**Background**

Rural 10 kV overhead feeders need a switch where a branch line leaves the main line, so that a branch fault doesn't black out the whole feeder. Utilities want an outdoor pole-mounted vacuum circuit breaker, worked by a separate controller or by a lineman on the ground. It is a mid-priced product: cost matters, but a failure on the pole costs more. Volume is 1,200 a year.

**Goals**

- Carry 630 A at 12 kV, 50 Hz; break 20 kA; make on 50 kA peak.
- Withstand 42 kV for one minute and 75 kV impulse.
- Last 10,000 operations without service.
- Close and open on a 220 V AC command, and by hook stick with no supply, at 100 N pull or less. Contact speed must not depend on the lineman.
- Be ready to close again within 10 s of closing.
- Obey an opening command even while closing.
- Trip on overcurrent when the 220 V supply is lost.
- Show its state to someone on the ground.

**Constraints**

- As shipped: at most 1,300 mm wide over the terminals, 950 mm deep, 700 mm high and 180 kg. It is hoisted to the pole, and four people carry it short distances.
- Three line terminals each side, 280 mm apart, for 40 mm bar ends with two M12 bolts 40 mm apart.
- Support: four M16 bolts on 350 x 404 mm, or a crossarm with four M12 bolts on 110 x 446 mm. Earth connection M12.
- Creepage at least 372 mm (31 mm/kV).
- Switching parts and mechanism protected to IP67.
- An internal fault must not burst the enclosure.
- The controller takes the two outer phase currents at 600/5 A and the earth-fault current at 20/1 A.

# The design

**What the brief asks of the mechanism**

Two demands shape the drive. The contacts must move at their own speed whoever pulls the stick, and the breaker must work with no supply. So the energy to close has to be stored first and released afterwards. The energy to open must already be in the breaker whenever it is closed.

I take a contact gap of 9 mm and 3 mm of wipe, with 1,000 N on each contact pair at touch and 1,500 N closed, to hold against 50 kA. The contact springs then take 3 x 1,250 N x 3 mm = 11 J. An opening spring of 295 to 515 N, stretched 33 mm, takes another 13 J. Closing costs about 25 J.

**Terminals at 280, poles at 135**

Straight bushings on poles 280 mm apart would be simplest. They would lengthen the tank by 145 mm at each end. The front would then stand 657 mm and the rear wall 371 mm from the middle, which is 1,028 mm against the 950 allowed. So the poles stand 135 mm apart, and the four outer bushings bend outward by 40° to bring their terminals to 280 mm. The two middle bushings are straight. Neighbouring terminal pads, 40 mm wide, are then 240 mm apart in air, and a pad and the next phase's bare rod about 230 mm.

**Gas instead of air round the poles**

The pins on which the contact levers turn are live and 78 mm long, so at this pitch those of neighbouring phases are 57 mm apart. In plain air I would want about 120 mm for 75 kV, so a pitch of 198 mm and a tank 126 mm longer. That would bring the breaker from about 870 to over 990 mm deep, against the 950 allowed. I fill the tank with SF6 at atmospheric pressure and set each pole in an epoxy trough that screens most of it from the next. The price is a greenhouse gas, about 65 litres, which must be recovered before the lid comes off. Whether the buyer's utilities still allow SF6 has yet to be asked. The mechanism cover shares the gas, so the mechanism stays dry.

**The current path**

Copper rods of 18 mm diameter give 254 mm², or 2.5 A/mm² at 630 A. The flexible link to the moving stem is 44 x 6 mm of foils, 264 mm². Each rod's outer end is forged to a 40 x 7 mm pad, so the breaker itself has no joint in the open air. The rods are cast into epoxy bushings with six silicone sheds.

The interrupter is two alumina tubes, 72 mm outside, brazed to drawn stainless caps. Its copper-chromium contacts are 46 mm across, and their slots drive the arc round the rim.

**A spring that closes, and another that opens**

A magnetic actuator has fewer pieces, but it can't close without supply. I use a compression spring on a telescopic strut, driven over dead centre by a 28 mm crank. Its stroke is 56 mm between 425 and 1,415 N, which stores 52 J, twice the load.

A cam turns that into 40° of main shaft. Its rise is quick over the gap and slow over the wipe, where the load is high. Insulating rods and 38:70 levers carry the motion to the contacts. The levers travel 12.9 mm, 0.9 more than gap and wipe, to cover pin play and the give of shaft and trough.

The cam pushes through a two-link chain whose far end hangs on a trip latch. Release the latch and the chain folds, wherever the cam is. That gives opening during closing, though an auxiliary switch connects the trip coil only shortly before the contacts touch. The latch rests on a half-round shaft that needs an estimated 16 N from a coil. The coil gives about 41 N at 220 V and 24 N at 65% of it. An interlock lever bars the closing release while the breaker is closed.

**Charging by motor and by stick**

The spring's torque peaks near 110° of crank: 1,090 N x 28 mm x sin 110° = 29 N m. A 12 N m gear motor through a 13:38 chain gives 12 x 0.97 x 38/13 = 34 N m. That margin has to cover friction, and it isn't large. Friction has still to be worked out; if it takes more than 5 N m, the motor must be stronger.

By hand, a 26:60 gear pair cuts 29 N m to 12.6. The lever's return spring adds 1.5 N m. At the ends of its 60° swing the 254 mm lever has an arm of at least 219 mm to a vertical pull, so the stick needs about 64 N. One pull turns the gear 26°, so a full turn takes 14 pulls. Roller clutches let motor and lever drive the same gear without turning each other.

**Tripping without the supply**

Current transformers sit round the bushings' inner ends: one on each outer phase, and one oval ring round all three for earth faults. A third coil, the overcurrent release, is fed by the faulted phase's own current. The controller switches that current into it. At 5 A, which is 600 A in the line, it pushes with an estimated 24 N.

**Tank, cover and seals**

The tank is 474 x 446 mm, of 3 mm stainless 304, laser cut, bent and welded. That suits 1,200 a year better than press tools for so large a box. A bursting disc opens at 0.6 bar. Until then the lid carries 0.06 N/mm² x 474 x 446 mm = 12.7 kN, or 1.1 kN on each of its 12 studs, and welded ribs stiffen lid and walls.

The mechanism cover is deep-drawn from 3 mm DC01. A folded and welded box would save the tool but add seams to leak-test on every unit. Drawing asks for generous corners, here 62 mm seen from the front. Lid and cover close on EPDM bands, squeezed from 4 to 3 mm down to metal stop rings, so that nut torque doesn't set the squeeze.

**Making the rest**

- Cam, latches and pawls are milled from 42CrMo4 and nitrided, since they slide or roll under load.
- Pole levers and the main shaft's cranks are investment cast, which forms their hubs in one piece with their arms.
- Links and levers of plain outline are laser cut, and the joints' pins are headed and case-hardened.
- Bushings, insulating rods and transformers are cast in epoxy round their metal inserts; the troughs are cast in epoxy alone.
- Motor, chain, clutches, bearings, buffer, switches, disc and valve are bought.

**Order of assembly**

The tank is welded first. The transformers go in through the open top, then the poles. Each bushing is pushed through its wall into the pole's clamp, and the trough's feet are tightened after that, so the pole finds its place on the rod. The main shaft slides in from the front through its cranks.

The mechanism is built between two plates on the bench and joined to the shaft by an Oldham coupling, which takes up 1 mm of offset. The closing spring goes on slack and is preloaded by its nut. Cover, levers, lid, frames and hanger follow.

**Check against the brief**

- Size: met. 1,156 mm wide of 1,300 allowed, 624 mm high of 700 with the stays folded down, and at most about 870 mm deep of 950, with a loose clamp bar turned straight back.
- Mass: to be tested on the scales. The design figure is 140 kg, while the pieces add up to about 156 kg; both are under 180.
- Carrying: to be tested. Frames at both sides give four places to hold, at 156 / 4 = 39 kg each on average. Cover and mechanism hang out in front, so at the frames' own corners, 430 mm apart, the front two people would carry about 50 kg each, which is heavy. The weight lies 430 x 100 / 156 = 276 mm ahead of the rear corners, so the front hands belong about 551 mm ahead of them. A flat bar welded to each frame's rail therefore runs 170 mm on toward the front. Held by its last 100 mm, clear of the control cable, it puts the front hands 550 mm from the rear corners, and all four carry about 39 kg. The bar then bears 39 x 9.81 x 120 / 417 = 110 N/mm², under half its yield strength. Hoisting is by the hanger, whose strength isn't shown: its beam and welds have to be worked out for the full 156 kg.
- Terminals, M16 and M12 patterns, earth stud: met as drawn, with terminals 280 mm apart and their two holes 40 mm apart, 350 x 404 mm, 110 x 446 mm and M12.
- Creepage: met as drawn, at about 390 mm against 372 on the straight bushings, which are the shortest. The margin is only 5%, so the sheds' moulding tolerances must be set to keep it.
- 630 A, 20 kA, 50 kA, 42 kV and 75 kV: to be tested.
- 10,000 operations: to be tested. The closing spring is the piece to watch, with an estimated fatigue safety of 1.3.
- Ready again in 10 s: to be tested at low supply voltage. At rated motor speed it is met: after a closing the gear makes a full turn, 360° at 120 x 13/38 = 41°/s, so 8.8 s. A slow motor would use up the margin: below 17.5 rpm it takes over 10 s, and a faster one of the same torque is needed.
- Hook-stick pull: 64 N before friction for charging and an estimated 50 N for switching; to be tested.
- 220 V commands, opening while closing, and a contact speed that doesn't depend on the lineman: provided by the layout, to be tested. The controller must hold an opening command until the auxiliary switch connects the trip coil.
- Current signals of 600/5 and 20/1 A: provided by the transformers, accuracy to be tested.
- Overcurrent trip without 220 V: to be tested with the controller. That needs a battery or the transformers' current to run on, which is an open question to the buyer. With no controller connected there is no overcurrent trip.
- State shown: two orange pointers, for open/closed and charged, reach 103 and 78 mm from their shafts. Whether they can be read from the ground is to be tested.
- IP67: to be tested on tank and cover. The small terminal box has only a foam seal against rain and jets, but its terminal block seals the mechanism behind it.
- Internal fault: to be tested.
- Cost: not costed.

I also accept that the inside can't be serviced on the pole. Only the terminal box opens there.

design.py (build123d, millimetres) builds the pieces and their assembly, and ends with product, the parts list, where each made piece names the folder of its shop programs. Its other words: bodies: what moves as one, the first standing still; joins: how the copies of a body hold; joints: a tree, each at 0 in the pose drawn; stops: copies that meet at the end of a range; loops: pins that close a linkage; couples: gears, screws, belts and cables; followers: pushed along until they touch; springs: their two ends; order: each copy with the way it comes from, and how far; show: about six seconds of the product at work; yearly: how many are made in a year; spec: the ratings, loads, sizes and flows of such a product; drives: what moves each axis; tools: tool points with their payload; harnesses: wires and cables with their ends, holds and runs, cut to length; fills: oil, gas, sand, potting or vacuum in a vessel, not drawn. Part 1 of 6:

FILE: design.py
"""Pole-mounted vacuum circuit breaker, 12 kV, 630 A, 20 kA."""
import math

from build123d import *


UP = (Align.CENTER, Align.CENTER, Align.MIN)
RIGHT, LEFT, REAR, FRONT, ABOVE, BELOW = (Vector(v) for v in ((1, 0, 0), (-1, 0, 0), (0, 1, 0), (0, -1, 0), (0, 0, 1), (0, 0, -1)))
ZERO = Vector(0, 0)
SIDES = (-1, 1)


def polar(radius, angle):
    return Vector(radius, 0).rotate(Axis.Z, angle)


def heading(v):
    return math.degrees(math.atan2(v.Y, v.X))


def knee(a, from_a, b, from_b):
    """The joint of two links that are pinned at a and b, left of the line from a to b."""
    span = (b - a).length
    return a + polar(from_a, heading(b - a) + math.degrees(math.acos((from_a**2 + span**2 - from_b**2) / (2 * from_a * span))))


# ---- Holes that screws and weld studs pass
M8_HOLE, M10_HOLE, M12_HOLE, STUD_HOLE = 9, 11, 13.5, 9.5

# ---- Tank
TANK_X, TANK_Y, WALL = 237, 223, 3  # half width, half length, sheet
FLOOR_Z, FLOOR_BEND, RIM_Z, RIM, RIM_BEND, RIM_CORNER = 75, 4, 498, 25, 3, 4
RIM_X, RIM_Y, WALL_TOP = TANK_X + WALL, TANK_Y + WALL, RIM_Z - WALL - RIM_BEND
SEAM, SEAM_FREE, GASKET_STOP = 3, 4, (10, 14)  # the gaskets of lid and cover, squeezed by a quarter, down to the stop rings on the studs
SEAM_WIDE, SEAM_EYE = 6, (15, 26)  # a narrow band of 50 Shore A with an eye round each ring; it takes 1.3 kN a stud
LID_Z, LID_BAR = RIM_Z + SEAM, 5
LID_RIB_X, SIDE_RIB_Z, DEEP_RIB = 75, 312, (8, 25)  # with these ribs lid and walls stay elastic until the relief disc bursts
LID_STUD_X, LID_STUD_Y = 228, 214
LID_STUDS = [(s * LID_STUD_X, k * LID_STUD_Y / 3) for s in SIDES for k in (-3, -1, 1, 3)] + [(k * LID_STUD_X / 3, s * LID_STUD_Y) for s in SIDES for k in SIDES]
BEAD_ZS, BEAD_TOP, BEAD_HIGH = (328, 360), (270, 10, 4), 5
FOOT_X, FOOT_WIDE, FOOT_T, FOOT_LENGTH, FOOT_TIE = 144, 51, 5, 450, 30
MOUNT_X, MOUNT_Y, MOUNT_SLOT = 175, 202, (25, 18)  # four M16 mounting bolts on 350 x 404
VALVE_Y, VALVE_Z, VALVE_BOSS, VALVE_BOSS_D, VALVE_THREAD, VALVE_PORT, VALVE_SEAL = -170, 100, 23.5, 30, 16, 10, (16.2, 22, 1.5)
EARTH_Y, EARTH_Z, EARTH_SEAT, EARTH_SEAT_D, EARTH_STUD = 160, 105, 10, 32, 32
RELIEF_D, RELIEF_BORE, RELIEF_CIRCLE, RELIEF_SEAT, RELIEF_DISC, RELIEF_RING = 140, 90, 122, 10, 3, 5
RELIEF_BOLTS = [polar(RELIEF_CIRCLE / 2, 60 * k) for k in range(6)]
RELIEF_GROOVE = (103, 4, 2.3)  # mean diameter, width and depth, for an O-ring 100 x 3
HANDLE_X, HANDLE_Y, HANDLE_HIGH, HANDLE_D, HANDLE_BEND = 56, 145, 45, 12, 20
CAGE_X, CAGE, CAGE_T, CAGE_EAR, CAGE_HOLE, CAGE_PITCH = -140, (70, 120, 32), 1, 20, 6, 12  # desiccant cage
CAGE_STUDS, CAGE_STUD_HOLE = [Vector(0, s * (CAGE[1] + CAGE_EAR + 2) / 2) for s in SIDES], 7.5

# ---- Carrying frames
FRAME_X, FRAME_Y, FRAME_Z, FRAME_T, FRAME_HIGH, FRAME_END = 383, 215, 450, 4, 25, 249
LUG_X, LUG_T, BRACE_Z, BRACE_X, BRACE_WIDE = 262, 6, 310, 335, 24
BRACE = Vector(BRACE_X - LUG_X, FRAME_Z + 6 - BRACE_Z)
GRIP_Y, GRIP_LONG = -270, 230  # the middle and length of the bar that carries each rail on toward the front; its last 100 are for the hand

# ---- Hanger
HANGER_BOLT_X, HANGER_BOLT_Z, HANGER_PAD, HANGER_PAD_FACE = 59, 484, 14, (150, 22)
HANGER_Y, HANGER_T = RIM_Y + HANGER_PAD, 4
BEAM_X, BEAM_Y, BEAM_Z, BEAM_LIP = 112, 245, 572, 30
CLEVIS_Y, CLEVIS_WIDE, CLEVIS_HIGH, CLEVIS_LONG = 223, 30.6, 52, 142
STAY_X, STAY_Z, STAY_LONG, STAY_EYE, STAY_PLAY, CLAMP_BAR_T = 55, 607, 178, 14, 0.8, 8
CLEVIS_HOLES = ((12.5, STAY_X, STAY_Z - BEAM_Z), (4.5, 36, 45), (4.5, 36, 16))  # diameter, x, height
STAY_REST = Vector(BEAM_X - 2 * HANGER_T - STAY_X, BEAM_Z - 2 * HANGER_T - STAY_Z)
STAY_DROOP = -heading(STAY_REST) - math.degrees(math.asin((2 * HANGER_T + 6) / STAY_REST.length))  # the stays lie on the beam's edges
NAMEPLATE, NAMEPLATE_Z, NAME_RIVETS = (120, 70), 532, (110, 60)
HANGER_FOOT_X, HANGER_WINDOW, HANGER_HOLE_X, BEAM_WINDOW, BEAM_SLOTS = 79, (76, 54, 25), 39, (152, 352, 4), (86, 87)

# ---- Mechanism cover; a place on the front is (x, z)
COVER_W, COVER_H, COVER_R, COVER_EDGE, COVER_ROOT, COVER_T = 412, 296, 62, 22, 7, 3
COVER_Z, COVER_Y, COVER_BACK = 286, -440, -TANK_Y - SEAM
COVER_DEEP = COVER_BACK - COVER_Y
COVER_FLANGE, COVER_LIP, LIP_BEND = (2 * RIM_X, 364, 82), 8, 2  # the flange's edge is turned up all round
COVER_STUDS = [Vector(x, COVER_Z + s * 169) for s in SIDES for x in (-125, 0, 125)] + [Vector(s * x, COVER_Z + z) for s in SIDES for x, z in ((223, -123), (227, 0), (223, 123))]
HAND, MAIN, FLAG, SWITCH = Vector(-130, 340), Vector(126, 340), Vector(-37, 227), Vector(39, 219)  # charging, main, charge flag and open/close shafts
FLANGE_D, FLANGE_T, FLANGE_SPIGOT, FLANGE_IN, SEAL_DEPTHS = 75, 4, 26, 11, (2, 7)
FLANGE_STUDS, FLANGE_HOLE = [polar(29, a) for a in (90, 210, 330)], 6.6
STUD_RELIEF, FLANGE_FLOAT = (9, 1.5), 1  # a counterbore clears each stud's weld, so that the flange lies flat and centres on its shaft
SEAL_LEAD = (0.5, 2)  # the cone that leads a shaft into its O-rings: height, length
FLANGE_GROOVE = (36, 3, 1.5)  # mean diameter, width and depth, for an O-ring 34 x 2
HAND_Y, HAND_ANGLE, HAND_SWING, HAND_RING, HAND_CRANK, HAND_T = -478, 149.5, 60, 254, 22, 4
SWITCH_Y, SWITCH_SWING, SWITCH_RING, SWITCH_CRANK, SWITCH_T = -464, 15, 147, 12, 3
HAND_WIDE, HAND_BENDS, SWITCH_WIDE, SWITCH_BENDS, LEVER_BEND = 27, (95, 128), 28, (17, 40), 16
RING_D, RING_WIRE, RING_SEAT = 48, 4, 19
SIGN_T, RIVET_HOLE, SIGN_PIN, SIGN_HOLE = 1, 3.1, 4, 4.5
TAG, TAG_RIVETS, HAND_TAG, SWITCH_TAG = (48, 26), 38, 198, 95
POINTER_Y, POINTER_ANGLE, POINTER_LONG, POINTER_T = -460, 200, 103, 2
FLAG_Y, FLAG_ANGLE, FLAG_LONG, FLAG_SWING = -450, 260, 78, 20
POSITION_PLATE, POSITION_PLATE_AT, POSITION_RIVETS = (66, 122), Vector(48, 342), 112
CHARGE_PLATE, CHARGE_PLATE_AT, CHARGE_RIVETS = (108, 26), Vector(-41, 173), 98
BOSS_X, BOSS_Y, BOSS_D, BOSS_TOP, BOSS_HIGH = 63, -330, 24, 16, 13
BOX_Y, BOX_Z, BOX_W, BOX_H, BOX_DEEP, BOX_T = -314.5, 289, 141, 153, 78, 1.5
ROOF_OVER, ROOF_LIP = 3.5, 8
BOX_SEAL, BOX_SEAL_FREE, BOX_GAP, FLOOR_SCREW = 5, 3, 2, -50  # the foam under the box's rim: width, thickness free and squeezed; the screw in its floor
BOX_SCREW_OUT, BOX_SCREW_PITCH, BLOCK, BLOCK_PORT, BLOCK_SPIGOT, BLOCK_STUD_PITCH = 13, 102, (80, 128, 10), 60, 6, 62
BLOCK_T, BLOCK_HIGH, BLOCK_PITCH, BLOCK_THREAD, TEST_LINK = 10, 18, 15, 7, (9, 1)  # six poles with two screws each; a link's width and thickness
BLOCK_STUDS = [Vector(i, k) * BLOCK_STUD_PITCH / 2 for i in SIDES for k in SIDES]
BLOCK_GROOVE = (69, 4, 2.3)  # mean diameter, width and depth, for an O-ring 66 x 3; the block lies hard on the cover
BLOCK_ROWS = [Vector(0, (k - 2.5) * BLOCK_PITCH) for k in range(6)]
LINK_SCREWS = [Vector(s * BLOCK_PITCH / 2, 0) for s in SIDES]
BLOCK_POLES = [row + p for row in BLOCK_ROWS for p in LINK_SCREWS]
COLLAR_BAR, COLLAR_GAP = (4, 25), 32
COLLAR = Vector(BOX_W / 2 - BOX_T, BOX_H / 2 - BOX_T)  # it lies against the box where the screws are, and has 0.5 of play opposite
COLLAR_PATH = [Vector(x, y) for x, y in ((0.5 - COLLAR.X, -COLLAR_GAP / 2), (0.5 - COLLAR.X, -COLLAR.Y), (COLLAR.X, -COLLAR.Y), (COLLAR.X, COLLAR.Y - 0.5),
                                         (0.5 - COLLAR.X, COLLAR.Y - 0.5), (0.5 - COLLAR.X, COLLAR_GAP / 2))]
BOX_AT, OUTLET_AT = Vector(-COVER_W / 2, BOX_Y, BOX_Z), Vector(-105, -300, COVER_Z - COVER_H / 2)
OUTLET_PORT, OUTLET_DOWN, OUTLET_ARM, OUTLET_WAY = 44, 29, 55, polar(1, 172)  # the loom's plug is drawn out through the port to be mated
OUTLET_FLANGE, OUTLET_T, OUTLET_SEAL, OUTLET_STUDS = (66, 66, 6), 6, 50, [Vector(i * 26, k * 26) for i in SIDES for k in SIDES]
PLUG_AT, PLUG_WAY, PLUG_D, PLUG_BACK_D = Vector(-348, -136, 471), polar(1, 62), 40, 36
PLUG_LONG, PLUG_PINS = 80, ((3, 3), (8, 9), (13, 14))  # rings of pins: radius, count
WRAP_X, WRAP_Y, WRAP_D, WRAP_LONG = FRAME_T / 2 - FRAME_X, -150, 36, 290
TIE_W, TIE_T, TIE_HEAD = 4.8, 1.3, (8, 8, 5.6)

# ---- Bushings; lengths along x count from the tank wall
POLE_Z, POLE_PITCH, TERMINAL_PITCH = 197, 135, 280
POLES = {"A": -POLE_PITCH, "B": 0, "C": POLE_PITCH}
ROOT_D, ROOT_HOLE, ROOT_LONG, COLLAR_D, COLLAR_OUT, NECK_D, NECK_OUT, SHEATH = 70, 72, 67, 100, 22, 76, 42, 4
BUSHING_SEAT, BUSHING_GROOVE = 10, (85.5, 5, 3.1)  # the seat's thickness; mean diameter, width and depth of its groove, whose inner wall holds an O-ring 80 x 4 lightly stretched
SPLAY, ELBOW_X, ELBOW_R, STRAIGHT_X = 40, 83, 45, 43
ELBOW_LEG = ELBOW_R * math.tan(math.radians(SPLAY / 2))
SHEDS, SHED_FIRST, SHED_PITCH, SHED_DS, TRUNK_DS, NOSE = 6, 33, 24, (97, 80), (70, 54, 44), 183  # the trunk at the elbow, the first shed and the nose
ROD_D, ROD_IN, ROD_END = 18, 93, (17.9, 24)  # 254 mm2, 2.5 A/mm2; the end that slides into its clamp, as thick on rods as on stems
PAD_W, PAD_T, PAD_LONG, PAD_HOLE, PAD_HOLES = 40, 7, 82, M12_HOLE, (20, 60)  # bar end 40: two M12 bolts, flat for 80 of overlap
STRAIGHT_TIP, ANGLED_TIP = 341, 333
CLAMP_T, CLAMP_RING_R, CLAMP_EAR_R, CLAMP_EAR_NOSE, CLAMP_EARS = 12, 56, 70, 12, (90, 220, 320)
KEY_PIN, KEY_PIN_R, KEY_NOTCH = 6, 47, (6.3, 4.5)  # the clamp's pin stands in a notch of the collar, so wide and deep, and keeps the bushing from turning

# ---- Poles, at their places along x
BOTTLE_D, BOTTLE_BORE, BOTTLE_END, CAP_HIGH, CAP_T, CERAMIC_LONG, MID_RING = 72, 60, 118, 11, 1.5, 57.5, 3
BOTTLE_MID = BOTTLE_END - CAP_HIGH - CERAMIC_LONG - MID_RING / 2
BOTTLE_START = 2 * BOTTLE_MID - BOTTLE_END
CONTACT_D, CONTACT_T, CONTACT_X, GAP, WIPE = 46, 8, 58, 9, 3
CONTACT_SLOT, CONTACT_SLOT_AT, SPIGOT_D, SPIGOT_LONG = 3, Vector(3.5, 13), 12, 3
STEM_D, STEM_NECK, STEM_COLLAR, BRAZE_GAP = 26, 24, 28, 0.1
BELLOWS_END, BELLOWS_D, BELLOWS_BORE = 26, 38, 26
# Drawn cups: outside, height, sheet, inside radius
END_CAP, END_SHIELD, ARC_SHIELD, BELLOWS_SHIELD = (68, CAP_HIGH, CAP_T, 4), (56, 16, 1, 3), (57, 72, 1, 6), (46, 16, 1, 3)
END_SHIELD_HOLE, ARC_SHIELD_HOLE, ARC_SHIELD_X = 39, 42, 88
GUIDE_D, GUIDE_FLATS, GUIDE_LONG, GUIDE_FLANGE = 24, 22.5, 22, (58, 3)
KEY_WIDE, KEY_DEEP, KEY_LONG, KEYWAY_END = 4, 1.5, 12, -10
BELLOWS_LONG = BELLOWS_END - BOTTLE_START - CAP_T
FIXED_STEM_END, MOVING_STEM_END, STEM_THREAD = 142, -64, 19
CLAMP_LONG, FIXED_CLAMP_LONG, CLAMP_DOWN, CLAMP_UP, CLAMP_WIDE, CLAMP_ROUND, CLAMP_SLIT, CROSS_SLIT_DOWN = 24, 46, 25, 15, 46, 8, 1.5, 10
PINCH_Y, FOOT_SCREW_YS, FOOT_THREAD, ROD_LEAD, STEM_LEAD = 15, (-14, 5), 12, 0.8, 0.5
FOOT_SCREW_PITCH = FOOT_SCREW_YS[1] - FOOT_SCREW_YS[0]
STEM_CLAMP = (CLAMP_LONG, [0], [(0, y) for y in FOOT_SCREW_YS], -1)  # length, pinch screws, foot screws, the end at which a bushing's rod enters; a stem enters at the other
FIXED_CLAMP = (FIXED_CLAMP_LONG, [s * CLAMP_LONG / 2 for s in SIDES], [(s * FOOT_SCREW_PITCH / 2, FOOT_SCREW_YS[0]) for s in SIDES], 1)
CRADLE_X, STEM_CLAMP_X = 166, -50
END_CLAMP_X, FIXED_CLAMP_X = CLAMP_LONG / 2 - CRADLE_X, CRADLE_X - FIXED_CLAMP_LONG / 2
FOIL_W, FOIL_T, FOIL_SAG, FOIL_SLOPE, FOIL_BEND, LINK_PLATE = 44, 6, 25, 60, 12, 2  # 264 mm2
CONTACT_SPRING, CONTACT_SPRING_D, CONTACT_WIRE, GUIDE_COLLAR, THRUST_T = 39, 32, 5.5, 4, 3
PIN_D, PIN_PLAY, EYE_T, FORK = 10, 0.5, 12, 12.5  # the end play takes up the castings' widths
THRUST_X = MOVING_STEM_END - GUIDE_COLLAR - CONTACT_SPRING - THRUST_T
LEVER_LOW, LEVER_HIGH, LEVER_NOSE, LEVER_WIDE = 38, 70, 10, 20.5
LOST_STROKE = 0.9  # the lever travels so much more than gap and wipe, for the pins' play and the give of shaft and cradle under the contact force
LEVER_STROKE = GAP + WIPE + LOST_STROKE
DRIVE_PIN = Vector(THRUST_X - LEVER_NOSE, POLE_Z)
TONGUE_END, TONGUE_SLOT, TONGUE_PLAY, GUIDE_STUD = THRUST_X + THRUST_T + WIPE + 3, PIN_D + 1.2, LEVER_STROKE + 0.6, 17
LEVER_FORKS = ((14 - LEVER_LOW, -1), (LEVER_HIGH - 16, 1))  # where each ends, and the way in which it opens
LEVER_ANGLE = math.degrees(math.acos(LEVER_STROKE / 2 / LEVER_LOW))
PIVOT = DRIVE_PIN + polar(LEVER_LOW, LEVER_ANGLE)
LEVER_TOP = PIVOT + polar(LEVER_HIGH, LEVER_ANGLE)
MAIN_SWING, OVERRUN, CRANK_R, CRANK_ANGLE, CRANK_WIDE = 40, 1, 50, 245, 29  # the cam sets the closed position, and the stop stands beyond it
CRANK_PIN, CRANK_HUB, CRANK_FORK = MAIN + polar(CRANK_R, CRANK_ANGLE), 21, (CRANK_R - 22, 1)
PUSH_ROD = (CRANK_PIN - LEVER_TOP).length
EYE_D, EYE_FLATS, ROD_EYE, ROD_RESIN, ROD_SHANK = 20, 16, 18, 22, 32
ROD_STUD, SOCKET_AT, SOCKET_D, SOCKET_LONG, SOCKET_THREAD = 28, 27, 16, 36, 21  # half a turn of the rod end sets the wipe by 0.4
CRADLE_WALL, CRADLE_NARROW, CRADLE_WIDE, CRADLE_FLOOR, CRADLE_TOP = 8, 34, 48, 130, 255
CRADLE_FOOT_X, CRADLE_FOOT_Y, RESIN_FOOT, SHELF, SHELF_POCKET, CLAMP_SLEEVE = 138, 46, 15, 15, 19, (14, 10)
CRADLE_FEET = [Vector(i * CRADLE_FOOT_X, k * CRADLE_FOOT_Y) for i in SIDES for k in SIDES]
CRADLE_HOLE = 10  # the pole finds its place on the fixed side's rod before its feet are drawn tight
SLEEVE_D, SLEEVE_HEAD, SLEEVE_FLANGE = 16, 20, 2
POCKET_PLUG, POCKET_PLUG_FLOOR, POCKET_GRIP, HEAD_GRIP = 12, 4, 0.6, 0.4
PIVOT_GRIP, PIN_HEAD, PIN_FILLET = 2 * (CRADLE_NARROW + SLEEVE_FLANGE), (15, 2.5), 0.6
RAIL_X, RAIL_W, RAIL_LONG, RAIL_T = 152, 60, 400, 15
RAIL_Z = FLOOR_Z + WALL + RAIL_T

# ---- Current transformers
CT_X, CT_WIDE, CT_BORE, PHASE_CT_D, ZERO_CT_D, CT_RESIN, CT_COPPER = 204, 44, 76, 160, 130, 5, 3
PHASE_RATIO, ZERO_RATIO = (600, 5), (20, 1)  # amps, primary and secondary
CT_AMPS = 630 * PHASE_RATIO[1] / PHASE_RATIO[0]  # in a phase transformer's secondary, at the rated current
ZERO_SECTIONS = 16  # of the earth-fault transformer's winding
CT_BOLT_X, CT_BOLT_Y, CT_LEADS, CT_TERMINAL, CT_THREAD = 168, 52, (90, 110), (8, 12), 7.5
RESIN_DRAFT = 1

# ---- Main shaft, opening spring and buffer
HEX, JOURNAL, SQUARE = 22, 20, 16
RUN, PRESS = 0.04, 0.04  # running clearance, off the shaft; interference
HEX_HOLE, SQUARE_HOLE = HEX + 0.15, SQUARE + 0.05
BEARING_D, BEARING_W, FRONT_BEARING_Y, REAR_BEARING_Y = 42, 12, -225, 202  # 6004
HOUSING_D, HOUSING_SPIGOT, HOUSING_BORE, HOUSING_LONG, CIRCLIP_GROOVE = 58, 52, 36, 20, (44.5, 1.85)  # DIN 472
REAR_SPIGOT, REAR_FLOAT, SHAFT_GROOVE = 44, 2, (19, 1.3)  # the front bearing and its DIN 471 ring locate the shaft, which slides in the rear bearing
WELD_STOCK, POST_SPIGOT = 0.4, (10, 2.5)  # seats and faces are cut to size after welding
COUPLING_Y, COUPLING_D, COUPLING_LONG, COUPLING_SLOT, COUPLING_GAP, TANG = -255, 36, 27, 11, 0.5, 12
TANG_ROOT = COUPLING_LONG / 2 + COUPLING_GAP  # from the coupling's middle
TANG_TIP, TANG_SLOT, TANG_LEAD = TANG_ROOT - COUPLING_SLOT, TANG + 0.05, 1
ARM_ANGLE, ARM_Y = CRANK_ANGLE - 120, 180
ARM_PIN = MAIN + polar(CRANK_R, ARM_ANGLE)
OPENING_POST, ANCHOR_FLATS, ANCHOR_HALF, ANCHOR_LONG = Vector(-152, 385), 12, 11, 80  # the post's flats, and the eye bolt that goes through them
ROLLER_D, NEEDLE_D, BUFFER_X, BUFFER_Z, BUFFER_D, BUFFER_STROKE, BRACKET_HALF, BRACKET_T = 24, 14, 50, 384, 20, 12.5, 20, 15
RIB = (460, 16, 16)
REAR_RIB_ZS, FRONT_RIB_Z = (BUFFER_Z + BRACKET_HALF + RIB[1] / 2, 290), OPENING_POST.Y + 21

# ---- Spring mechanism; depths count forward from the rear plate's inner face
MECH_Y, PLATE_T, PLATE_GAP, PLATE, PLATE_Z = -278, 5, 90, (364, 250, 35), 290
STANDOFF, POST_D, POST_THREAD, PILLAR_THREAD = -TANK_Y - MECH_Y - PLATE_T, 20, 25, 20
PILLAR_HOLE, PILLAR_SPIGOT, SPRING_POST_D = 12, PLATE_T - 0.5, 22  # the pillars' spigots keep the plates' bores in line
FIXTURE_HOLES = [Vector(-145, 402), Vector(90, 402), Vector(-135, 178), Vector(64, 176)]
CROSS_PIN, HOOK_PIN, DOWEL = 4, 5, 8
FACE, POINTER_THREAD = PLATE_GAP + PLATE_T, 12
MOUNTS = [Vector(-160, 292), Vector(-112, 398), Vector(162, 308), Vector(105, 213)]
MODULE, PINION_TEETH, GEAR_TEETH, GEAR_WIDE, GEAR_HUB, GEAR_DEPTH, GEAR_BORE = 2, 26, 60, 10, 6, -26, 15
BACKLASH = 0.1
CAM = HAND + Vector(MODULE * (PINION_TEETH + GEAR_TEETH) / 2, 0)
CHAIN_PITCH, CHAIN_ROLLER, CHAIN_LINKS, SMALL_TEETH, LARGE_TEETH, SPROCKET_T, CHAIN_SPAN = 9.525, 6.35, 58, 13, 38, 5, 150  # 06B-1
CHAIN_HIGH, CHAIN_PIN, CHAIN_PLATES = 8.2, (3.3, 13.5), ((2.9, 1.3), (4.3, 1))  # inner and outer plates: distance from the middle, thickness
CHAIN_ANGLE, CHAIN_DEPTH = 229, GEAR_DEPTH - GEAR_WIDE - GEAR_HUB - SPROCKET_T / 2
SMALL_R, LARGE_R = (CHAIN_PITCH / 2 / math.sin(math.pi / n) for n in (SMALL_TEETH, LARGE_TEETH))
CHAIN_LEAN = math.degrees(math.asin((LARGE_R - SMALL_R) / CHAIN_SPAN))
CHAIN_RUN = polar(CHAIN_SPAN, CHAIN_LEAN).X / CHAIN_PITCH
MOTOR = CAM + polar(CHAIN_SPAN, CHAIN_ANGLE)
MOTOR_D, GEARBOX_D, MOTOR_SPIGOT, MOTOR_NOSE, MOTOR_SHIFT = 55, 70, 30, 18, 2  # the motor shifts in slots to set the chain's slack
MOTOR_SCREWS = [polar(28, a) for a in (45, 135, 225, 315)]
HAND_D, SPINDLE_D, CLUTCH_D, CLUTCH_LONG, BUSH_FLANGE, BUSH_IN, BUSH_OVER = 14, 12, 20, 26, 3, 7, 6
HAND_SQUARE, SWITCH_SQUARE, SEAT_PLAY, SPINDLE_FLATS = 10.5, 8.5, 0.2, 8
BACKSTOP_D, BACKSTOP_W, BACKSTOP_HOUSING = 47, 14, (56, 62, 41)  # CSK20; its housing's outside, flange and bore
CLUTCH_SEAT, NEEDLE_SEAT, BACKSTOP_SEAT, BACKSTOP_JOURNAL = CLUTCH_D - 0.015, NEEDLE_D - 0.015, BACKSTOP_D - 0.02, JOURNAL + 0.02  # N6 and n6
BACKSTOP_DEPTH = PLATE_GAP - BUSH_IN
PAWL_T, PAWL_LONG, PAWL_PIVOT, PAWL_TAIL, DISC_R, DISC_ANGLE = 8, 34, Vector(24.5, 34), 100, 28, 235
DISC_SEAT, CRANK_SEAT = GEAR_DEPTH + 0.2 + EYE_T, FACE + BUSH_FLANGE + 0.5  # where the cam shaft's squares begin
PAWL_HOOK, PAWL_RAKE = PAWL_PIVOT + polar(14, PAWL_TAIL), 6  # tip and step are undercut, so that the load draws the pawl in
GEAR_RIVETS, GEAR_RIVET_HOLE = [polar(37, DISC_ANGLE + a) for a in (110, 230, 350)], 6.1
CLICK_TIP = CAM + Vector(MODULE * (GEAR_TEETH / 2 - 1.25) + 0.8, 0)
CLICK = CLICK_TIP + polar(PAWL_LONG, 55)
CLICK_HOOK = CLICK + Vector(17, 0)
SPRING_CRANK, SPRING_ANGLE, SPRING_DEPTH, CRANK_SPIGOT, CRANK_COLLAR = 28, -30, FACE + 39, 14, 18
SPRING_POST, SPRING_PIN = CAM + polar(240, SPRING_ANGLE), CAM - polar(SPRING_CRANK, SPRING_ANGLE)
# The closing spring pushes a telescopic strut apart: a rod on the crank pin and a tube on the post. Their lengths count from their eyes
CLOSING_SPRING, CLOSING_SPRING_D, CLOSING_WIRE, STRUT_FLANGE = 182, 42, 6, 4
STRUT_EYE, STRUT_EYE_T, STRUT_SEAT, STRUT_COLLAR = 24, 11, 13.4, 14  # the seat on the crank pin takes in the bushes' flanges
STRUT_THREAD, STRUT_THREAD_END, STRUT_ROD, STRUT_ROD_END = 16, 77, 13, 168
STRUT_TUBE, STRUT_TUBE_END, STRUT_BORE, STRUT_FOOT, STRUT_PIVOT = 28, 130, 90, 20, 16
ADJUSTER_FLATS, ADJUSTER_NOSE, ADJUSTER_SPIGOT = 24, 10, 6
CHARGED, CAM_IDLE, CAM_RISE = 195, 5, 130  # degrees of the cam shaft: to the closing latch, then idle, then closing; the spring runs it on from 187
# The main shaft's speed against the cam's, along the rise: quick over the gap and slow over the wipe, so that the load's torque keeps near the spring's
CAM_SPEEDS = ((0, 0), (0.15, 1.8), (0.35, 1.8), (0.5, 1), (0.85, 0.6), (1, 0))
CAM_COAST = 80  # after closing, the cam shaft runs so far past the spring's rest
KICK_PIN = CAM + polar(67.2, DISC_ANGLE + 75 - CHARGED)
LINK_DEPTH, LINK_T, MAIN_LINK, LATCH_LINK, OUTPUT_R, OUTPUT_ANGLE, OUTPUT_NOSE = 26, 4, 132, 122, 55, 110, 11
LATCH, LATCH_ARM, LATCH_TAIL, LATCH_SET = Vector(25, 266), 40, 58, 22
LATCH_SPARE, LATCH_OVER, LATCH_LAP = 1, 2, 8  # degrees: from set back to the reset stop, from tripped on to the buffer, and of rim left over the half-shaft when tripped
STOP_D, STOP_FOOT, STOP_SEAT, LATCH_BUFFER = 16, 24, 14, (28, 20)  # the latch's stop posts; the outside and length of the sleeve on one of them
HALF_D, HALF_SWING, HALF_CLEAR, CENTRE = 16, 20, 0.5, 3
MILLED, LINER = 2.75, 1  # inside corners of cams, latches and pawls; wall and flange of a wrapped bush
NOSE_R, NOSE_T, NOSE_DEPTH, NOSE_SET = 64, 8, 45, 265
TRIP, CLOSE = LATCH + polar(LATCH_TAIL + HALF_CLEAR, LATCH_SET), CAM + polar(NOSE_R + HALF_CLEAR, NOSE_SET)
TRIP_REST, CLOSE_REST, RELEASE_DEPTH, RELEASE_WIDE, RELEASE_T, RELEASE_HOOK, RELEASE_HUB = 280, 10, 54, 26, 8, 20, 12
RELEASE_PIN, TRIP_HUB = RELEASE_DEPTH + RELEASE_WIDE / 2, (18, 44)  # the hub's diameter, and the depth at which it begins
TRIP_HELD = LATCH_SET + 90 + HALF_SWING - heading(knee(LATCH, LATCH_TAIL, TRIP, HALF_D / 2) - TRIP)  # the tripped latch's rim keeps the half-shaft turned so far
TRIP_NOTCH = ((LINK_DEPTH - 8, LINK_DEPTH + 8), LATCH_SET + 180 + HALF_SWING)  # depths, and the way in which its floor looks
CLOSE_NOTCH = ((NOSE_DEPTH - 2, RELEASE_DEPTH + 0.5), NOSE_SET - 180 + HALF_SWING)
ROCKER_T, ROCKER_STOP = 4, 38
PILLAR_D, CAM_SPACER, SPACER_TUBE, SHIM = 16, 12, (30, 2), 1
STACK_START, STACK_END = BUSH_IN + SHIM, PLATE_GAP - BUSH_IN - SHIM - 0.3  # of the cam shaft's hexagon
LIGHT_COIL, STRONG_COIL, NECK, NECK_END = (9, 0.9), (12, 1.3), 2.8, 2.5  # return springs: outside, wire; their pins' necks
FLAG_ARM, FLAG_NOSE, FLAG_REST, FLAG_HOOK, HUB_T, HUB_R, LOBE = 66, 6, 88, 24, 10, 14, 2  # the crank pin's boss passes the nose by 3; only the crank's tail meets it
CRANK_TAIL, TAIL_NOSE, LOBE_LAG = 45, 5, 6.5  # the lobe works the motor switch only as the spring runs the cam shaft on to its latch
FLAG_SEAT = FACE + BUSH_FLANGE + 0.2
LIMIT_AT, LIMIT_BODY = 22, (20, 38, 17)  # a limit switch: from its roller to its middle; its case
LIMIT_SCREWS, LIMIT_AXIS = [Vector(LIMIT_AT, s * 14) for s in SIDES], LIMIT_BODY[2] / 2


def output_pin(closed=0):
    return MAIN + polar(OUTPUT_R, OUTPUT_ANGLE - closed)


def latched_roller(closed, beyond=0):
    """The cam roller's centre while the trip latch is set."""
    return knee(LATCH - polar(LATCH_ARM, LATCH_SET + beyond), LATCH_LINK, output_pin(closed), MAIN_LINK)


def landing(radius):
    """How many degrees before a half-shaft's axis a latch face comes to rest on it."""
    return math.degrees(math.asin(HALF_D / 2 / (radius + HALF_CLEAR)))


CAM_HIGH = (latched_roller(MAIN_SWING) - CAM).length - ROLLER_D / 2
CAM_LOW = (latched_roller(0, LATCH_SPARE) - CAM).length - ROLLER_D / 2
ROLLER = knee(CAM, CAM_HIGH + ROLLER_D / 2, output_pin(), MAIN_LINK)
LATCH_PIN = knee(LATCH, LATCH_ARM, ROLLER, LATCH_LINK)
LATCH_SWING = LATCH_SET - heading(LATCH - LATCH_PIN)
LATCH_FLANKS = (landing(LATCH_TAIL), landing(LATCH_TAIL) + LATCH_SWING + LATCH_LAP)
# The reset stop holds the latch before its half-shaft while the cam pushes the links back; the tripped stop takes its swing
RESET_STOP = LATCH + Vector(48, STOP_D / 2).rotate(Axis.Z, LATCH_SET + LATCH_SPARE + LATCH_FLANKS[1])
TRIPPED_STOP = LATCH + Vector(42, -LATCH_BUFFER[0] / 2).rotate(Axis.Z, LATCH_SET - LATCH_SWING - LATCH_OVER + LATCH_FLANKS[0])
RETURN_ARM, RETURN_ANGLE, RETURN_HALF, RETURN_HUB, RETURN_DEPTH, RETURN_PIN = 40, 60, 7, 13, 25, 5
RETURN_HOOK, HAND_STOP = polar(24, 25), Vector(RETURN_ARM - 2, RETURN_HALF + PILLAR_D / 2)
RETURN_FORK = HAND_SWING / 2 + heading(HAND_STOP)  # half the angle between the return arm's horns
STOP_GAP = OUTPUT_NOSE + PILLAR_D / 2
# The pillars are the stops too: open, closed, of the rocker, and of the charging lever
PILLARS = [MAIN + Vector(30, STOP_GAP).rotate(Axis.Z, OUTPUT_ANGLE), MAIN + Vector(OUTPUT_R, -STOP_GAP).rotate(Axis.Z, OUTPUT_ANGLE - MAIN_SWING - OVERRUN),
           SWITCH - Vector(0, ROCKER_STOP), HAND + HAND_STOP.rotate(Axis.Z, RETURN_ANGLE + HAND_SWING)]
FINGER_GAP = (RELEASE_T + DOWEL) / 2
FINGERS = [(TRIP + Vector(20, FINGER_GAP).rotate(Axis.Z, TRIP_REST - HALF_SWING) - SWITCH).rotate(Axis.Z, -SWITCH_SWING),
           (CLOSE + Vector(-34, -FINGER_GAP).rotate(Axis.Z, CLOSE_REST - HALF_SWING) - SWITCH).rotate(Axis.Z, SWITCH_SWING)]
ROCKER_HOOKS = [polar(ROCKER_STOP, 270 + s * 42) for s in SIDES]
LATCH_HOOK = polar(22, 17)
LOCK_PIN_R, LOCK_DEPTH, LOCK_T, LOCK_HALF, LOCK_RAMP, LOCK_HOOK = 34, 58, 4, 5, polar(26, 28), Vector(0, 21)  # closing interlock
LOCK_PIN = MAIN + polar(LOCK_PIN_R, OUTPUT_ANGLE)
LOCK, LOCK_TOE = Vector(-34, LOCK_PIN.Y + DOWEL / 2 + LOCK_HALF), CLOSE + Vector(42.5, 2.5)
# Tension springs: outside, wire, length from pin to pin, pin
TENSION = {"Opening spring": (38, 5, 215, PIN_D), "Short return spring": (*LIGHT_COIL, 36, NECK), "Trip spring": (*LIGHT_COIL, 40, NECK),
           "Long return spring": (*STRONG_COIL, 70, NECK), "Latch spring": (*STRONG_COIL, 90, NECK), "Lever spring": (13, 1.6, 88, NECK)}
# Return springs: hook, spring, way to the anchor, depth
RETURNS = {
    "charging lever": (HAND + RETURN_HOOK.rotate(Axis.Z, RETURN_ANGLE), "Lever spring", 10, 11.5),
    "trip latch": (LATCH + LATCH_HOOK.rotate(Axis.Z, LATCH_SET - LATCH_SWING), "Latch spring", 90, 12.5),
    "rocker left": (SWITCH + ROCKER_HOOKS[0], "Long return spring", 180, 37.5),
    "rocker right": (SWITCH + ROCKER_HOOKS[1], "Long return spring", 0, 37.5),
    "holding pawl": (CLICK_HOOK, "Short return spring", -65, -22),
    "trip shaft": (TRIP + polar(RELEASE_HOOK, TRIP_REST - TRIP_HELD), "Trip spring", 30, 83.5),
    "closing shaft": (CLOSE + polar(RELEASE_HOOK, CLOSE_REST), "Short return spring", 75, 83.5),
    "charge flag": (FLAG + polar(FLAG_HOOK, FLAG_REST), "Short return spring", -8, FACE + 19.5),
    "interlock": (LOCK + LOCK_HOOK, "Short return spring", 0, LOCK_DEPTH + 17.5),
    "drive pawl": (CAM + PAWL_HOOK.rotate(Axis.Z, DISC_ANGLE), "Short return spring", DISC_ANGLE - 47, -10.5),
}
ANCHORS = {name: hook + polar(TENSION[spring][2], way) for name, (hook, spring, way, _) in RETURNS.items()}
HOOK = 0.9  # a hook's section as a share of the wire's

# ---- Solenoids; lengths count from the centre of the push pin's round tip
COIL_ARM, COIL_STROKE, COIL_TIP, COIL_DEPTH = 34, 10, 2.5, 76.5
YOKE_FRONT, YOKE_LONG, YOKE_WIDE, YOKE_T, YOKE_BEND, YOKE_BORE, YOKE_EAR, LEAD_SLOT = -7, 56, 36, 4, 2.5, 17, 11, (16, 10)
YOKE_MID, YOKE_BACK, YOKE_TOP = YOKE_FRONT - YOKE_LONG / 2, YOKE_FRONT - YOKE_LONG, FACE + YOKE_T - COIL_DEPTH
COIL_SCREWS = [Vector(YOKE_MID + s * 13, s * 24) for s in SIDES]  # along, across
BOBBIN_D, BOBBIN_TUBE, BOBBIN_CHEEK, BOBBIN_EDGE, BOBBIN_DRAFT, BOBBIN_HALF = 35, 19.5, 1.3, 0.6, 0.25, YOKE_LONG / 2 - YOKE_T - 0.2
WINDINGS = {"Voltage winding": 34.5, "Current winding": 34.5}  # outside
RELEASE_TURNS, RELEASE_AMPS = 480, 5  # it carries current only while it trips
CORE_D, CORE_HEAD, CORE_CONE, CONE_ANGLE, POLE_FACE, AIR_GAP, PIN_SEAT = 16, (20, 2), 15, 40, -27, 0.4, 14
CONE_SLOPE, ARMATURE_FACE = math.tan(math.radians(CONE_ANGLE / 2)), POLE_FACE - AIR_GAP - COIL_STROKE
ARMATURE_NOSE, POLE_NOSE, TUBE_END, PIN_HOLE = ARMATURE_FACE + 11, YOKE_FRONT + CORE_HEAD[1], YOKE_BACK - 1, 2 * COIL_TIP - PRESS / 2

# ---- Wiring
PORT_D, WIRE_PORT, PLATE_PORT, EARTH_SCREWS = 22, Vector(20, 156), Vector(-104, 184), [Vector(-70, 191), Vector(-66, 174)]
BRIDGE_T, BRIDGE_HIGH, LOOM_OFF, TRUNK_OFF, LEADS_Z = 1, 4, 9, 10.5, 300  # a tie bridge, and the loom's axis over the face that carries it
WALL_TIES = [(Vector(WIRE_PORT.X, 225), 90), (Vector(-150, LEADS_Z), 0), (Vector(165, LEADS_Z), 0)]  # place, way of the loom
LOOM_X = 76
PLATE_TIES = [(Vector(LOOM_X, 352), 90), (Vector(68, 222), 90), (Vector(22, 197), 0)]
GUARD, GUARD_SIZE, GUARD_T, GUARD_FOOT = Vector(64, 274), (12, 58, 10), 1, (15, 33)  # the loom's tunnel under the closing spring: place, inside, sheet, its one foot
GUARD_SCREWS = [Vector(16, -22), Vector(16, -3)]
RECTIFIERS = {"close": Vector(-105, 285), "trip": Vector(40, 388), "release": Vector(96, 182)}
PROTECTOR, PROTECTOR_BODY, PROTECTOR_EAR, PROTECTOR_SCREWS = Vector(-12, 212), (50, 32, 24), 3, [Vector(0, s * 21) for s in SIDES]
RECTIFIER, RECTIFIER_HIGH, TAB, TABS = (28.5, 28.5, 2), 11, (6.3, 0.8, 22), [Vector(i * 9, k * 9) for i in SIDES for k in SIDES]

# ---- Standard parts
HEXAGONS = {5: (8, 3.5, 4.7), 6: (10, 4, 5.2), 8: (13, 5.3, 6.8), 10: (16, 6.4, 8.4), 12: (18, 7.5, 10.8), 16: (24, 10, 14.8), 20: (30, 12.5, 18)}  # across flats, head, nut
WASHERS = {5: (5.3, 10, 1), 8: (8.4, 16, 1.6), 10: (10.5, 20, 2), 12: (13, 24, 2.5)}
CONICAL_WASHER = (8.4, 18, 2)  # pressed flat
LOCK_WASHERS = {4: (4.1, 7.6, 0.9), 5: (5.1, 9.2, 1.2), 8: (8.1, 14.8, 2), 10: (10.2, 18.1, 2.2), 12: (12.2, 21.1, 2.5)}
CAP_HEADS = {4: (7, 3), 5: (8.5, 4), 8: (13, 6), 10: (16, 8)}
PAN_HEADS = {4: (8, 3.1), 5: (9.5, 3.7)}
CLIPS = {4: (9, 0.7), 8: (16, 1), 9: (18.5, 1.1), 12: (23, 1.3)}  # by groove: outside, thickness
BUSHES = {12: 8, 14: 14, 20: 15}  # by bore: length
EXTERNAL_CIRCLIP_T = 1.2  # ring thickness
EXTERNAL_CIRCLIP_LUG = 4  # height of the lugs, across the ring
EXTERNAL_CIRCLIP_B = 2.6  # ring's width opposite the gap
EXTERNAL_CIRCLIP_HOLE = 2  # plier holes
EXTERNAL_CIRCLIP_WIDE = 4  # width of a lug, along the ring
EXTERNAL_CIRCLIP_GROOVE = 19  # groove diameter
EXTERNAL_CIRCLIP_GAP = 3.6  # gap between the lugs, fitted
UNDERCUTS = {8: (6, 2), 10: (7.7, 3), 12: (9.4, 2.7), 16: (13, 3.5)}  # behind a thread: diameter, width


# ==== Sketches and features that many pieces share

def outline(*points, plane=Plane.XY):
    """A polygon; a third number rounds that corner."""
    with BuildSketch() as sketch:
        with BuildLine():
            Polyline(*[tuple(p)[:2] for p in points], close=True)
        make_face()
        for p in points:
            if isinstance(p, tuple) and len(p) == 3:
                fillet(sketch.vertices().sort_by_distance(p[:2])[0], p[2])
    face = sketch.face()
    return plane * (face if face.normal_at().Z > 0 else -face)


def turn(*points, mode=Mode.ADD):
    """Revolves (radius, z) points about z."""
    revolve(outline(*points, plane=Plane.XZ), Axis.Z, mode=mode)


def shaft(start, *steps, bore=0, edge=0.0, mode=Mode.ADD):
    """A stepped round from z = start; each step is (diameter, the z at which it ends)."""
    points, z = [], start
    for d, end in steps:
        points += [(d / 2, z), (d / 2, end)]
        z = end
    if edge:
        first, last = points[0][0], points[-1][0]
        points = [(first - edge, start), (first, start + edge), *points[1:-1], (last, z - edge), (last - edge, z)]
    turn((bore / 2, start), *points, (bore / 2, z), mode=mode)


def drill(d, *points):
    with Locations(*(points or [ZERO])):
        Cylinder(d / 2, 1200, mode=Mode.SUBTRACT)


def bore(d, at, way, depth):
    with Locations(Plane(at, z_dir=way)):
        Cylinder(d / 2, depth, align=UP, mode=Mode.SUBTRACT)


def cross_hole(d, z, angle=0):
    bore(d, polar(-30, angle) + ABOVE * z, polar(1, angle), 60)


def block(xs, ys, zs, mode=Mode.ADD):
    with Locations((sum(xs) / 2, sum(ys) / 2, sum(zs) / 2)):
        Box(*(abs(b - a) for a, b in (xs, ys, zs)), mode=mode)


def flats(across, zs, count, angle=0):
    """Mills flats round z; the first looks toward angle."""
    with Locations((0, 0, sum(zs) / 2)), PolarLocations(across / 2 + 10, count, angle):
        Box(20, 40, abs(zs[1] - zs[0]), mode=Mode.SUBTRACT)


def broach_corners(across, count, angle=0):
    """A hexagonal or square hole; one flat looks toward angle."""
    corner = across / 2 / math.cos(math.pi / count)
    return [(p.X, p.Y, 0.5) for p in (polar(corner, angle + (k + 0.5) * 360 / count) for k in range(count))]


def broach(*hole):
    extrude(outline(*broach_corners(*hole)), 100, both=True, mode=Mode.SUBTRACT)


def arm(*eyes):
    """Circles (centre, radius), each joined to the next by its tangents."""
    webs = []
    for (a, ra), (b, rb) in zip(eyes, eyes[1:]):
        way, spread = heading(b - a), math.degrees(math.acos((ra - rb) / (b - a).length))
        webs.append([a + polar(ra, way - spread), b + polar(rb, way - spread), b + polar(rb, way + spread), a + polar(ra, way + spread)])
    with BuildSketch() as sketch:
        for web in webs:
            Polygon(*web, align=None)
        for centre, radius in eyes:
            with Locations(centre):
                Circle(radius)
    return sketch.sketch


def blended(radius, *shapes):
    """Flat shapes as one, with its inside corners rounded."""
    with BuildSketch() as sketch:
        for shape in shapes:
            add(shape)
        face = sketch.face()
        fillet([v for v in face.vertices() if sum(face.is_inside(Vector(v) + polar(0.05, a)) for a in range(0, 360, 15)) > 13], radius)
    return sketch.sketch


def fork(end, way):
    """A slot along x between two cheeks, open toward way."""
    extrude(panel(60, FORK, 1.5, Vector(end + 30 * way, 0), Plane.XZ), 30, both=True, mode=Mode.SUBTRACT)


def stud(d, start, long):
    """Steps of a shaft that ends in a thread."""
    return [(UNDERCUTS[d][0], start + UNDERCUTS[d][1]), (d, start + long)]


def panel(wide, high, corner, at=ZERO, plane=Plane.XY):
    with BuildSketch(plane) as sketch:
        with Locations(at):
            RectangleRounded(wide, high, corner)
    return sketch.sketch


def slot(long, wide, at=ZERO, angle=0, plane=Plane.XY):
    with BuildSketch(plane) as sketch:
        with Locations(at):
            SlotOverall(long, wide, rotation=angle) if long > wide else Circle(wide / 2)
    return sketch.sketch


def folded(points, t, inside, plane=Plane.XY):
    """The section of a bent strip: points run along one face, and the metal lies to their left."""
    points = [Vector(p) for p in points]
    ways = [heading(b - a) for a, b in zip(points, points[1:])]
    near, far = [points[0]], [points[0] + polar(t, ways[0] + 90)]
    for p, before, after in zip(points[1:], ways, ways[1:]):
        bend = (after - before + 180) % 360 - 180
        q = p + polar(t / math.cos(math.radians(bend / 2)), before + bend / 2 + 90)
        near.append((p.X, p.Y, inside + t * (bend > 0)))
        far.append((q.X, q.Y, inside + t * (bend < 0)))
    return outline(*near, points[-1], points[-1] + polar(t, ways[-1] + 90), *far[::-1], plane=plane)


def cup_form(size, inset=0):
    """The solid form of a drawn cup's outside, or inset by its sheet of its inside."""
    d, high, t, inside = size
    with BuildPart() as part:
        turn((0, inset), (d / 2 - inset, inset, inside + t - inset), (d / 2 - inset, high), (0, high))
    return part.part


def cup(size, hole):
    outside, inside = cup_form(size), cup_form(size, size[2])
    with BuildPart() as part:
        add(outside)
        add(inside, mode=Mode.SUBTRACT)
        extrude(hole, size[2], mode=Mode.SUBTRACT)
    return part.part


def ring_groove(size, z, way):
    mean, wide, deep = size
    shaft(z, (mean + wide, z + way * deep), bore=mean - wide, mode=Mode.SUBTRACT)


def gasket(shape, gap, free):
    """Rubber at its free thickness, about the gap in which it lies."""
    with BuildPart() as part:
        extrude(Pos(0, 0, gap / 2) * shape, free / 2, both=True)
    return part.part


def seam_gasket(wide, high, corner, studs, trim, middle=ZERO):
    """A band round an opening of these sizes; the eyes that locate it are trimmed to a width and a height."""
    hole, eye = SEAM_EYE
    with BuildSketch() as sketch:
        with Locations(middle):
            RectangleRounded(wide + 2 * SEAM_WIDE, high + 2 * SEAM_WIDE, corner + SEAM_WIDE)
            RectangleRounded(wide, high, corner, mode=Mode.SUBTRACT)
        with Locations(*studs):
            Circle(eye / 2)
            Circle(hole / 2, mode=Mode.SUBTRACT)
        with Locations(middle):
            Rectangle(*trim, mode=Mode.INTERSECT)
    return gasket(blended(1.5, sketch.sketch), SEAM, SEAM_FREE)


def stud_holes(*points):
    """Holes for M5 weld studs in a flange that lies on z = 0."""
    drill(FLANGE_HOLE, *points)
    for p in points:
        bore(STUD_RELIEF[0], p, ABOVE, STUD_RELIEF[1])


def seal_lead(d, seat, end):
    """From its seat on, a shaft is thinner than the bore of its O-rings, and a cone of 15 degrees spreads them."""
    r, (high, long) = d / 2, SEAL_LEAD
    turn((r, seat - long), (r - high, seat), (r - high, end), (r, end), mode=Mode.SUBTRACT)

# ==== Tank

def make_tank_shell():
    with BuildPart() as part:
        extrude(folded([(-TANK_X, WALL_TOP), (-TANK_X, FLOOR_Z), (TANK_X, FLOOR_Z), (TANK_X, WALL_TOP)], WALL, FLOOR_BEND, Plane.XZ), TANK_Y - WALL, both=True)
        for s in SIDES:
            for x, mode in ((TANK_X, Mode.ADD), (TANK_X - WALL, Mode.SUBTRACT)):
                for z in BEAD_ZS:  # stiffening beads
                    wall = Plane((s * x, 0, z), x_dir=REAR, z_dir=RIGHT * s)
                    extrude(panel(BEAD_TOP[0] + 2 * BEAD_HIGH, BEAD_TOP[1] + 2 * BEAD_HIGH, BEAD_TOP[2] + BEAD_HIGH, plane=wall), BEAD_HIGH, taper=45, mode=mode)
        for y in POLES.values():
            bore(ROOT_HOLE, (-RIM_X, y, POLE_Z), RIGHT, 2 * RIM_X)
        bore(VALVE_PORT, (-RIM_X, VALVE_Y, VALVE_Z), RIGHT, 10)
    return part.part


def end_wall():
    """Flush with the shell's skin; its edge melts into the corner seam."""
    return outline((-TANK_X, FLOOR_Z, FLOOR_BEND + WALL), (TANK_X, FLOOR_Z, FLOOR_BEND + WALL), (TANK_X, WALL_TOP), (-TANK_X, WALL_TOP))


def make_front_wall():
    with BuildPart() as part:
        extrude(end_wall(), WALL)
        drill(HOUSING_SPIGOT + 0.2, MAIN)
        drill(POST_SPIGOT[0] + 0.2, *MOUNTS)
        drill(PORT_D, WIRE_PORT)  # transformer leads and gas pass to the mechanism
    return part.part


def make_rear_wall():
    with BuildPart() as part:
        extrude(end_wall(), WALL)
        drill(REAR_SPIGOT + 0.2, MAIN)  # the bearing housing is welded in and ground flush
    return part.part


def rim_section():
    return folded([(0, RIM), (0, 0), (RIM, 0)], WALL, RIM_BEND, Plane.YZ)


def rim_angle(half):
    with BuildPart() as part:
        extrude(rim_section(), half, both=True)
        extrude(outline((-half, 0), (half, 0), (0, half)), RIM + 1, both=True, mode=Mode.INTERSECT)  # mitres
        extrude(panel(2 * half, 2 * half, RIM_CORNER, Vector(0, half)), RIM + 1, both=True, mode=Mode.INTERSECT)
    return part.part


def make_side_rim():
    return rim_angle(RIM_Y)


def make_end_rim():
    return rim_angle(RIM_X)


def foot_slots():
    return [Vector(MOUNT_X - FOOT_X, s * MOUNT_Y) for s in SIDES]


def make_foot():
    with BuildPart() as part:
        extrude(folded([(FOOT_WIDE, FLOOR_Z), (0, FLOOR_Z), (0, 0), (FOOT_WIDE, 0)], FOOT_T, FOOT_T, Plane.XZ), FOOT_LENGTH / 2, both=True)
        for at in foot_slots():  # for M16
            extrude(slot(*MOUNT_SLOT, at, 90), FOOT_T, mode=Mode.SUBTRACT)
    return part.part


def make_foot_tie():
    with BuildPart() as part:
        Box(2 * FOOT_X, FOOT_T, FOOT_TIE, align=UP)
    return part.part


def rail_screws():
    return [Vector(x - RAIL_X, y + s * off) for y in POLES.values() for s in SIDES for x, off in ((CRADLE_FOOT_X, CRADLE_FOOT_Y), (CT_BOLT_X, CT_BOLT_Y)) if y or x == CRADLE_FOOT_X]


def make_floor_rail():
    with BuildPart() as part:
        Box(RAIL_W, RAIL_LONG, RAIL_T, align=UP)
        drill(8, *rail_screws())
    return part.part


def make_front_bearing_housing(stock=0.0):
    seat, d, (groove, wide) = -FRONT_BEARING_Y - TANK_Y, BEARING_D - 2 * stock, CIRCLIP_GROOVE
    with BuildPart() as part:
        shaft(-WALL, (HOUSING_SPIGOT, 0), (HOUSING_D, HOUSING_LONG), bore=HOUSING_BORE, edge=0.5)
        shaft(seat, (d, seat + BEARING_W), (groove, seat + BEARING_W + wide), (d, HOUSING_LONG), mode=Mode.SUBTRACT)  # 6004 and its DIN 472 ring
    return part.part


def make_rear_bearing_housing(stock=0.0):
    long = TANK_Y - WALL - REAR_BEARING_Y
    with BuildPart() as part:
        shaft(-WALL, (REAR_SPIGOT, 0), (HOUSING_D, long), edge=0.5)
        bore(HOUSING_BORE, (0, 0, long), BELOW, BEARING_W + 2 * REAR_FLOAT)
        bore(BEARING_D - 0.01 - 2 * stock, (0, 0, long), BELOW, BEARING_W)  # 6004, M7
    return part.part


def make_opening_spring_post():
    hook = TANK_Y - WALL - ARM_Y
    with BuildPart() as part:
        shaft(0, (POST_D, hook + ANCHOR_HALF), edge=0.5)
        flats(ANCHOR_FLATS, (hook - ANCHOR_HALF, hook + ANCHOR_HALF + 1), 2)
        cross_hole(M10_HOLE, hook)
    return part.part


def make_buffer_bracket():
    with BuildPart() as part:
        block((-BRACKET_HALF, TANK_Y - WALL - ARM_Y), (-BRACKET_HALF, BRACKET_HALF), (0, BRACKET_T))
        drill(BUFFER_D)
    return part.part


def make_wall_rib():  # it stiffens an end wall against the gas, the buffer's blow and the opening spring's pull
    with BuildPart() as part:
        Box(*RIB, align=UP)
    return part.part


def make_side_rib():
    with BuildPart() as part:
        Box(2 * (TANK_Y - WALL), *DEEP_RIB, align=UP)
    return part.part


def make_lid_rib():
    with BuildPart() as part:
        Box(2 * (RIM_Y - RIM - 2), *DEEP_RIB, align=UP)
    return part.part


def make_tie_bridge():
    high = BRIDGE_HIGH - BRIDGE_T
    with BuildPart() as part:
        extrude(folded([(-14, 0), (-8, 0), (-4, high), (4, high), (8, 0), (14, 0)], BRIDGE_T, BRIDGE_T, Plane.XZ), 3, both=True)
    return part.part


def make_hanger_pad():
    with BuildPart() as part:
        Box(*HANGER_PAD_FACE, HANGER_PAD, align=UP)
        drill(12, *[(s * HANGER_BOLT_X, 0) for s in SIDES])
    return part.part


def make_frame_lug():
    root, tip, half = TANK_X - LUG_X, LUG_X - FRAME_END, FRAME_HIGH / 2
    with BuildPart() as part:
        extrude(outline((root, -half), (tip, -half, 3), (tip, half, 3), (root, half)), LUG_T)
        drill(M10_HOLE)
    return part.part


def make_valve_boss():
    with BuildPart() as part:
        shaft(0, (VALVE_BOSS_D, VALVE_BOSS), bore=VALVE_THREAD, edge=1)
    return part.part
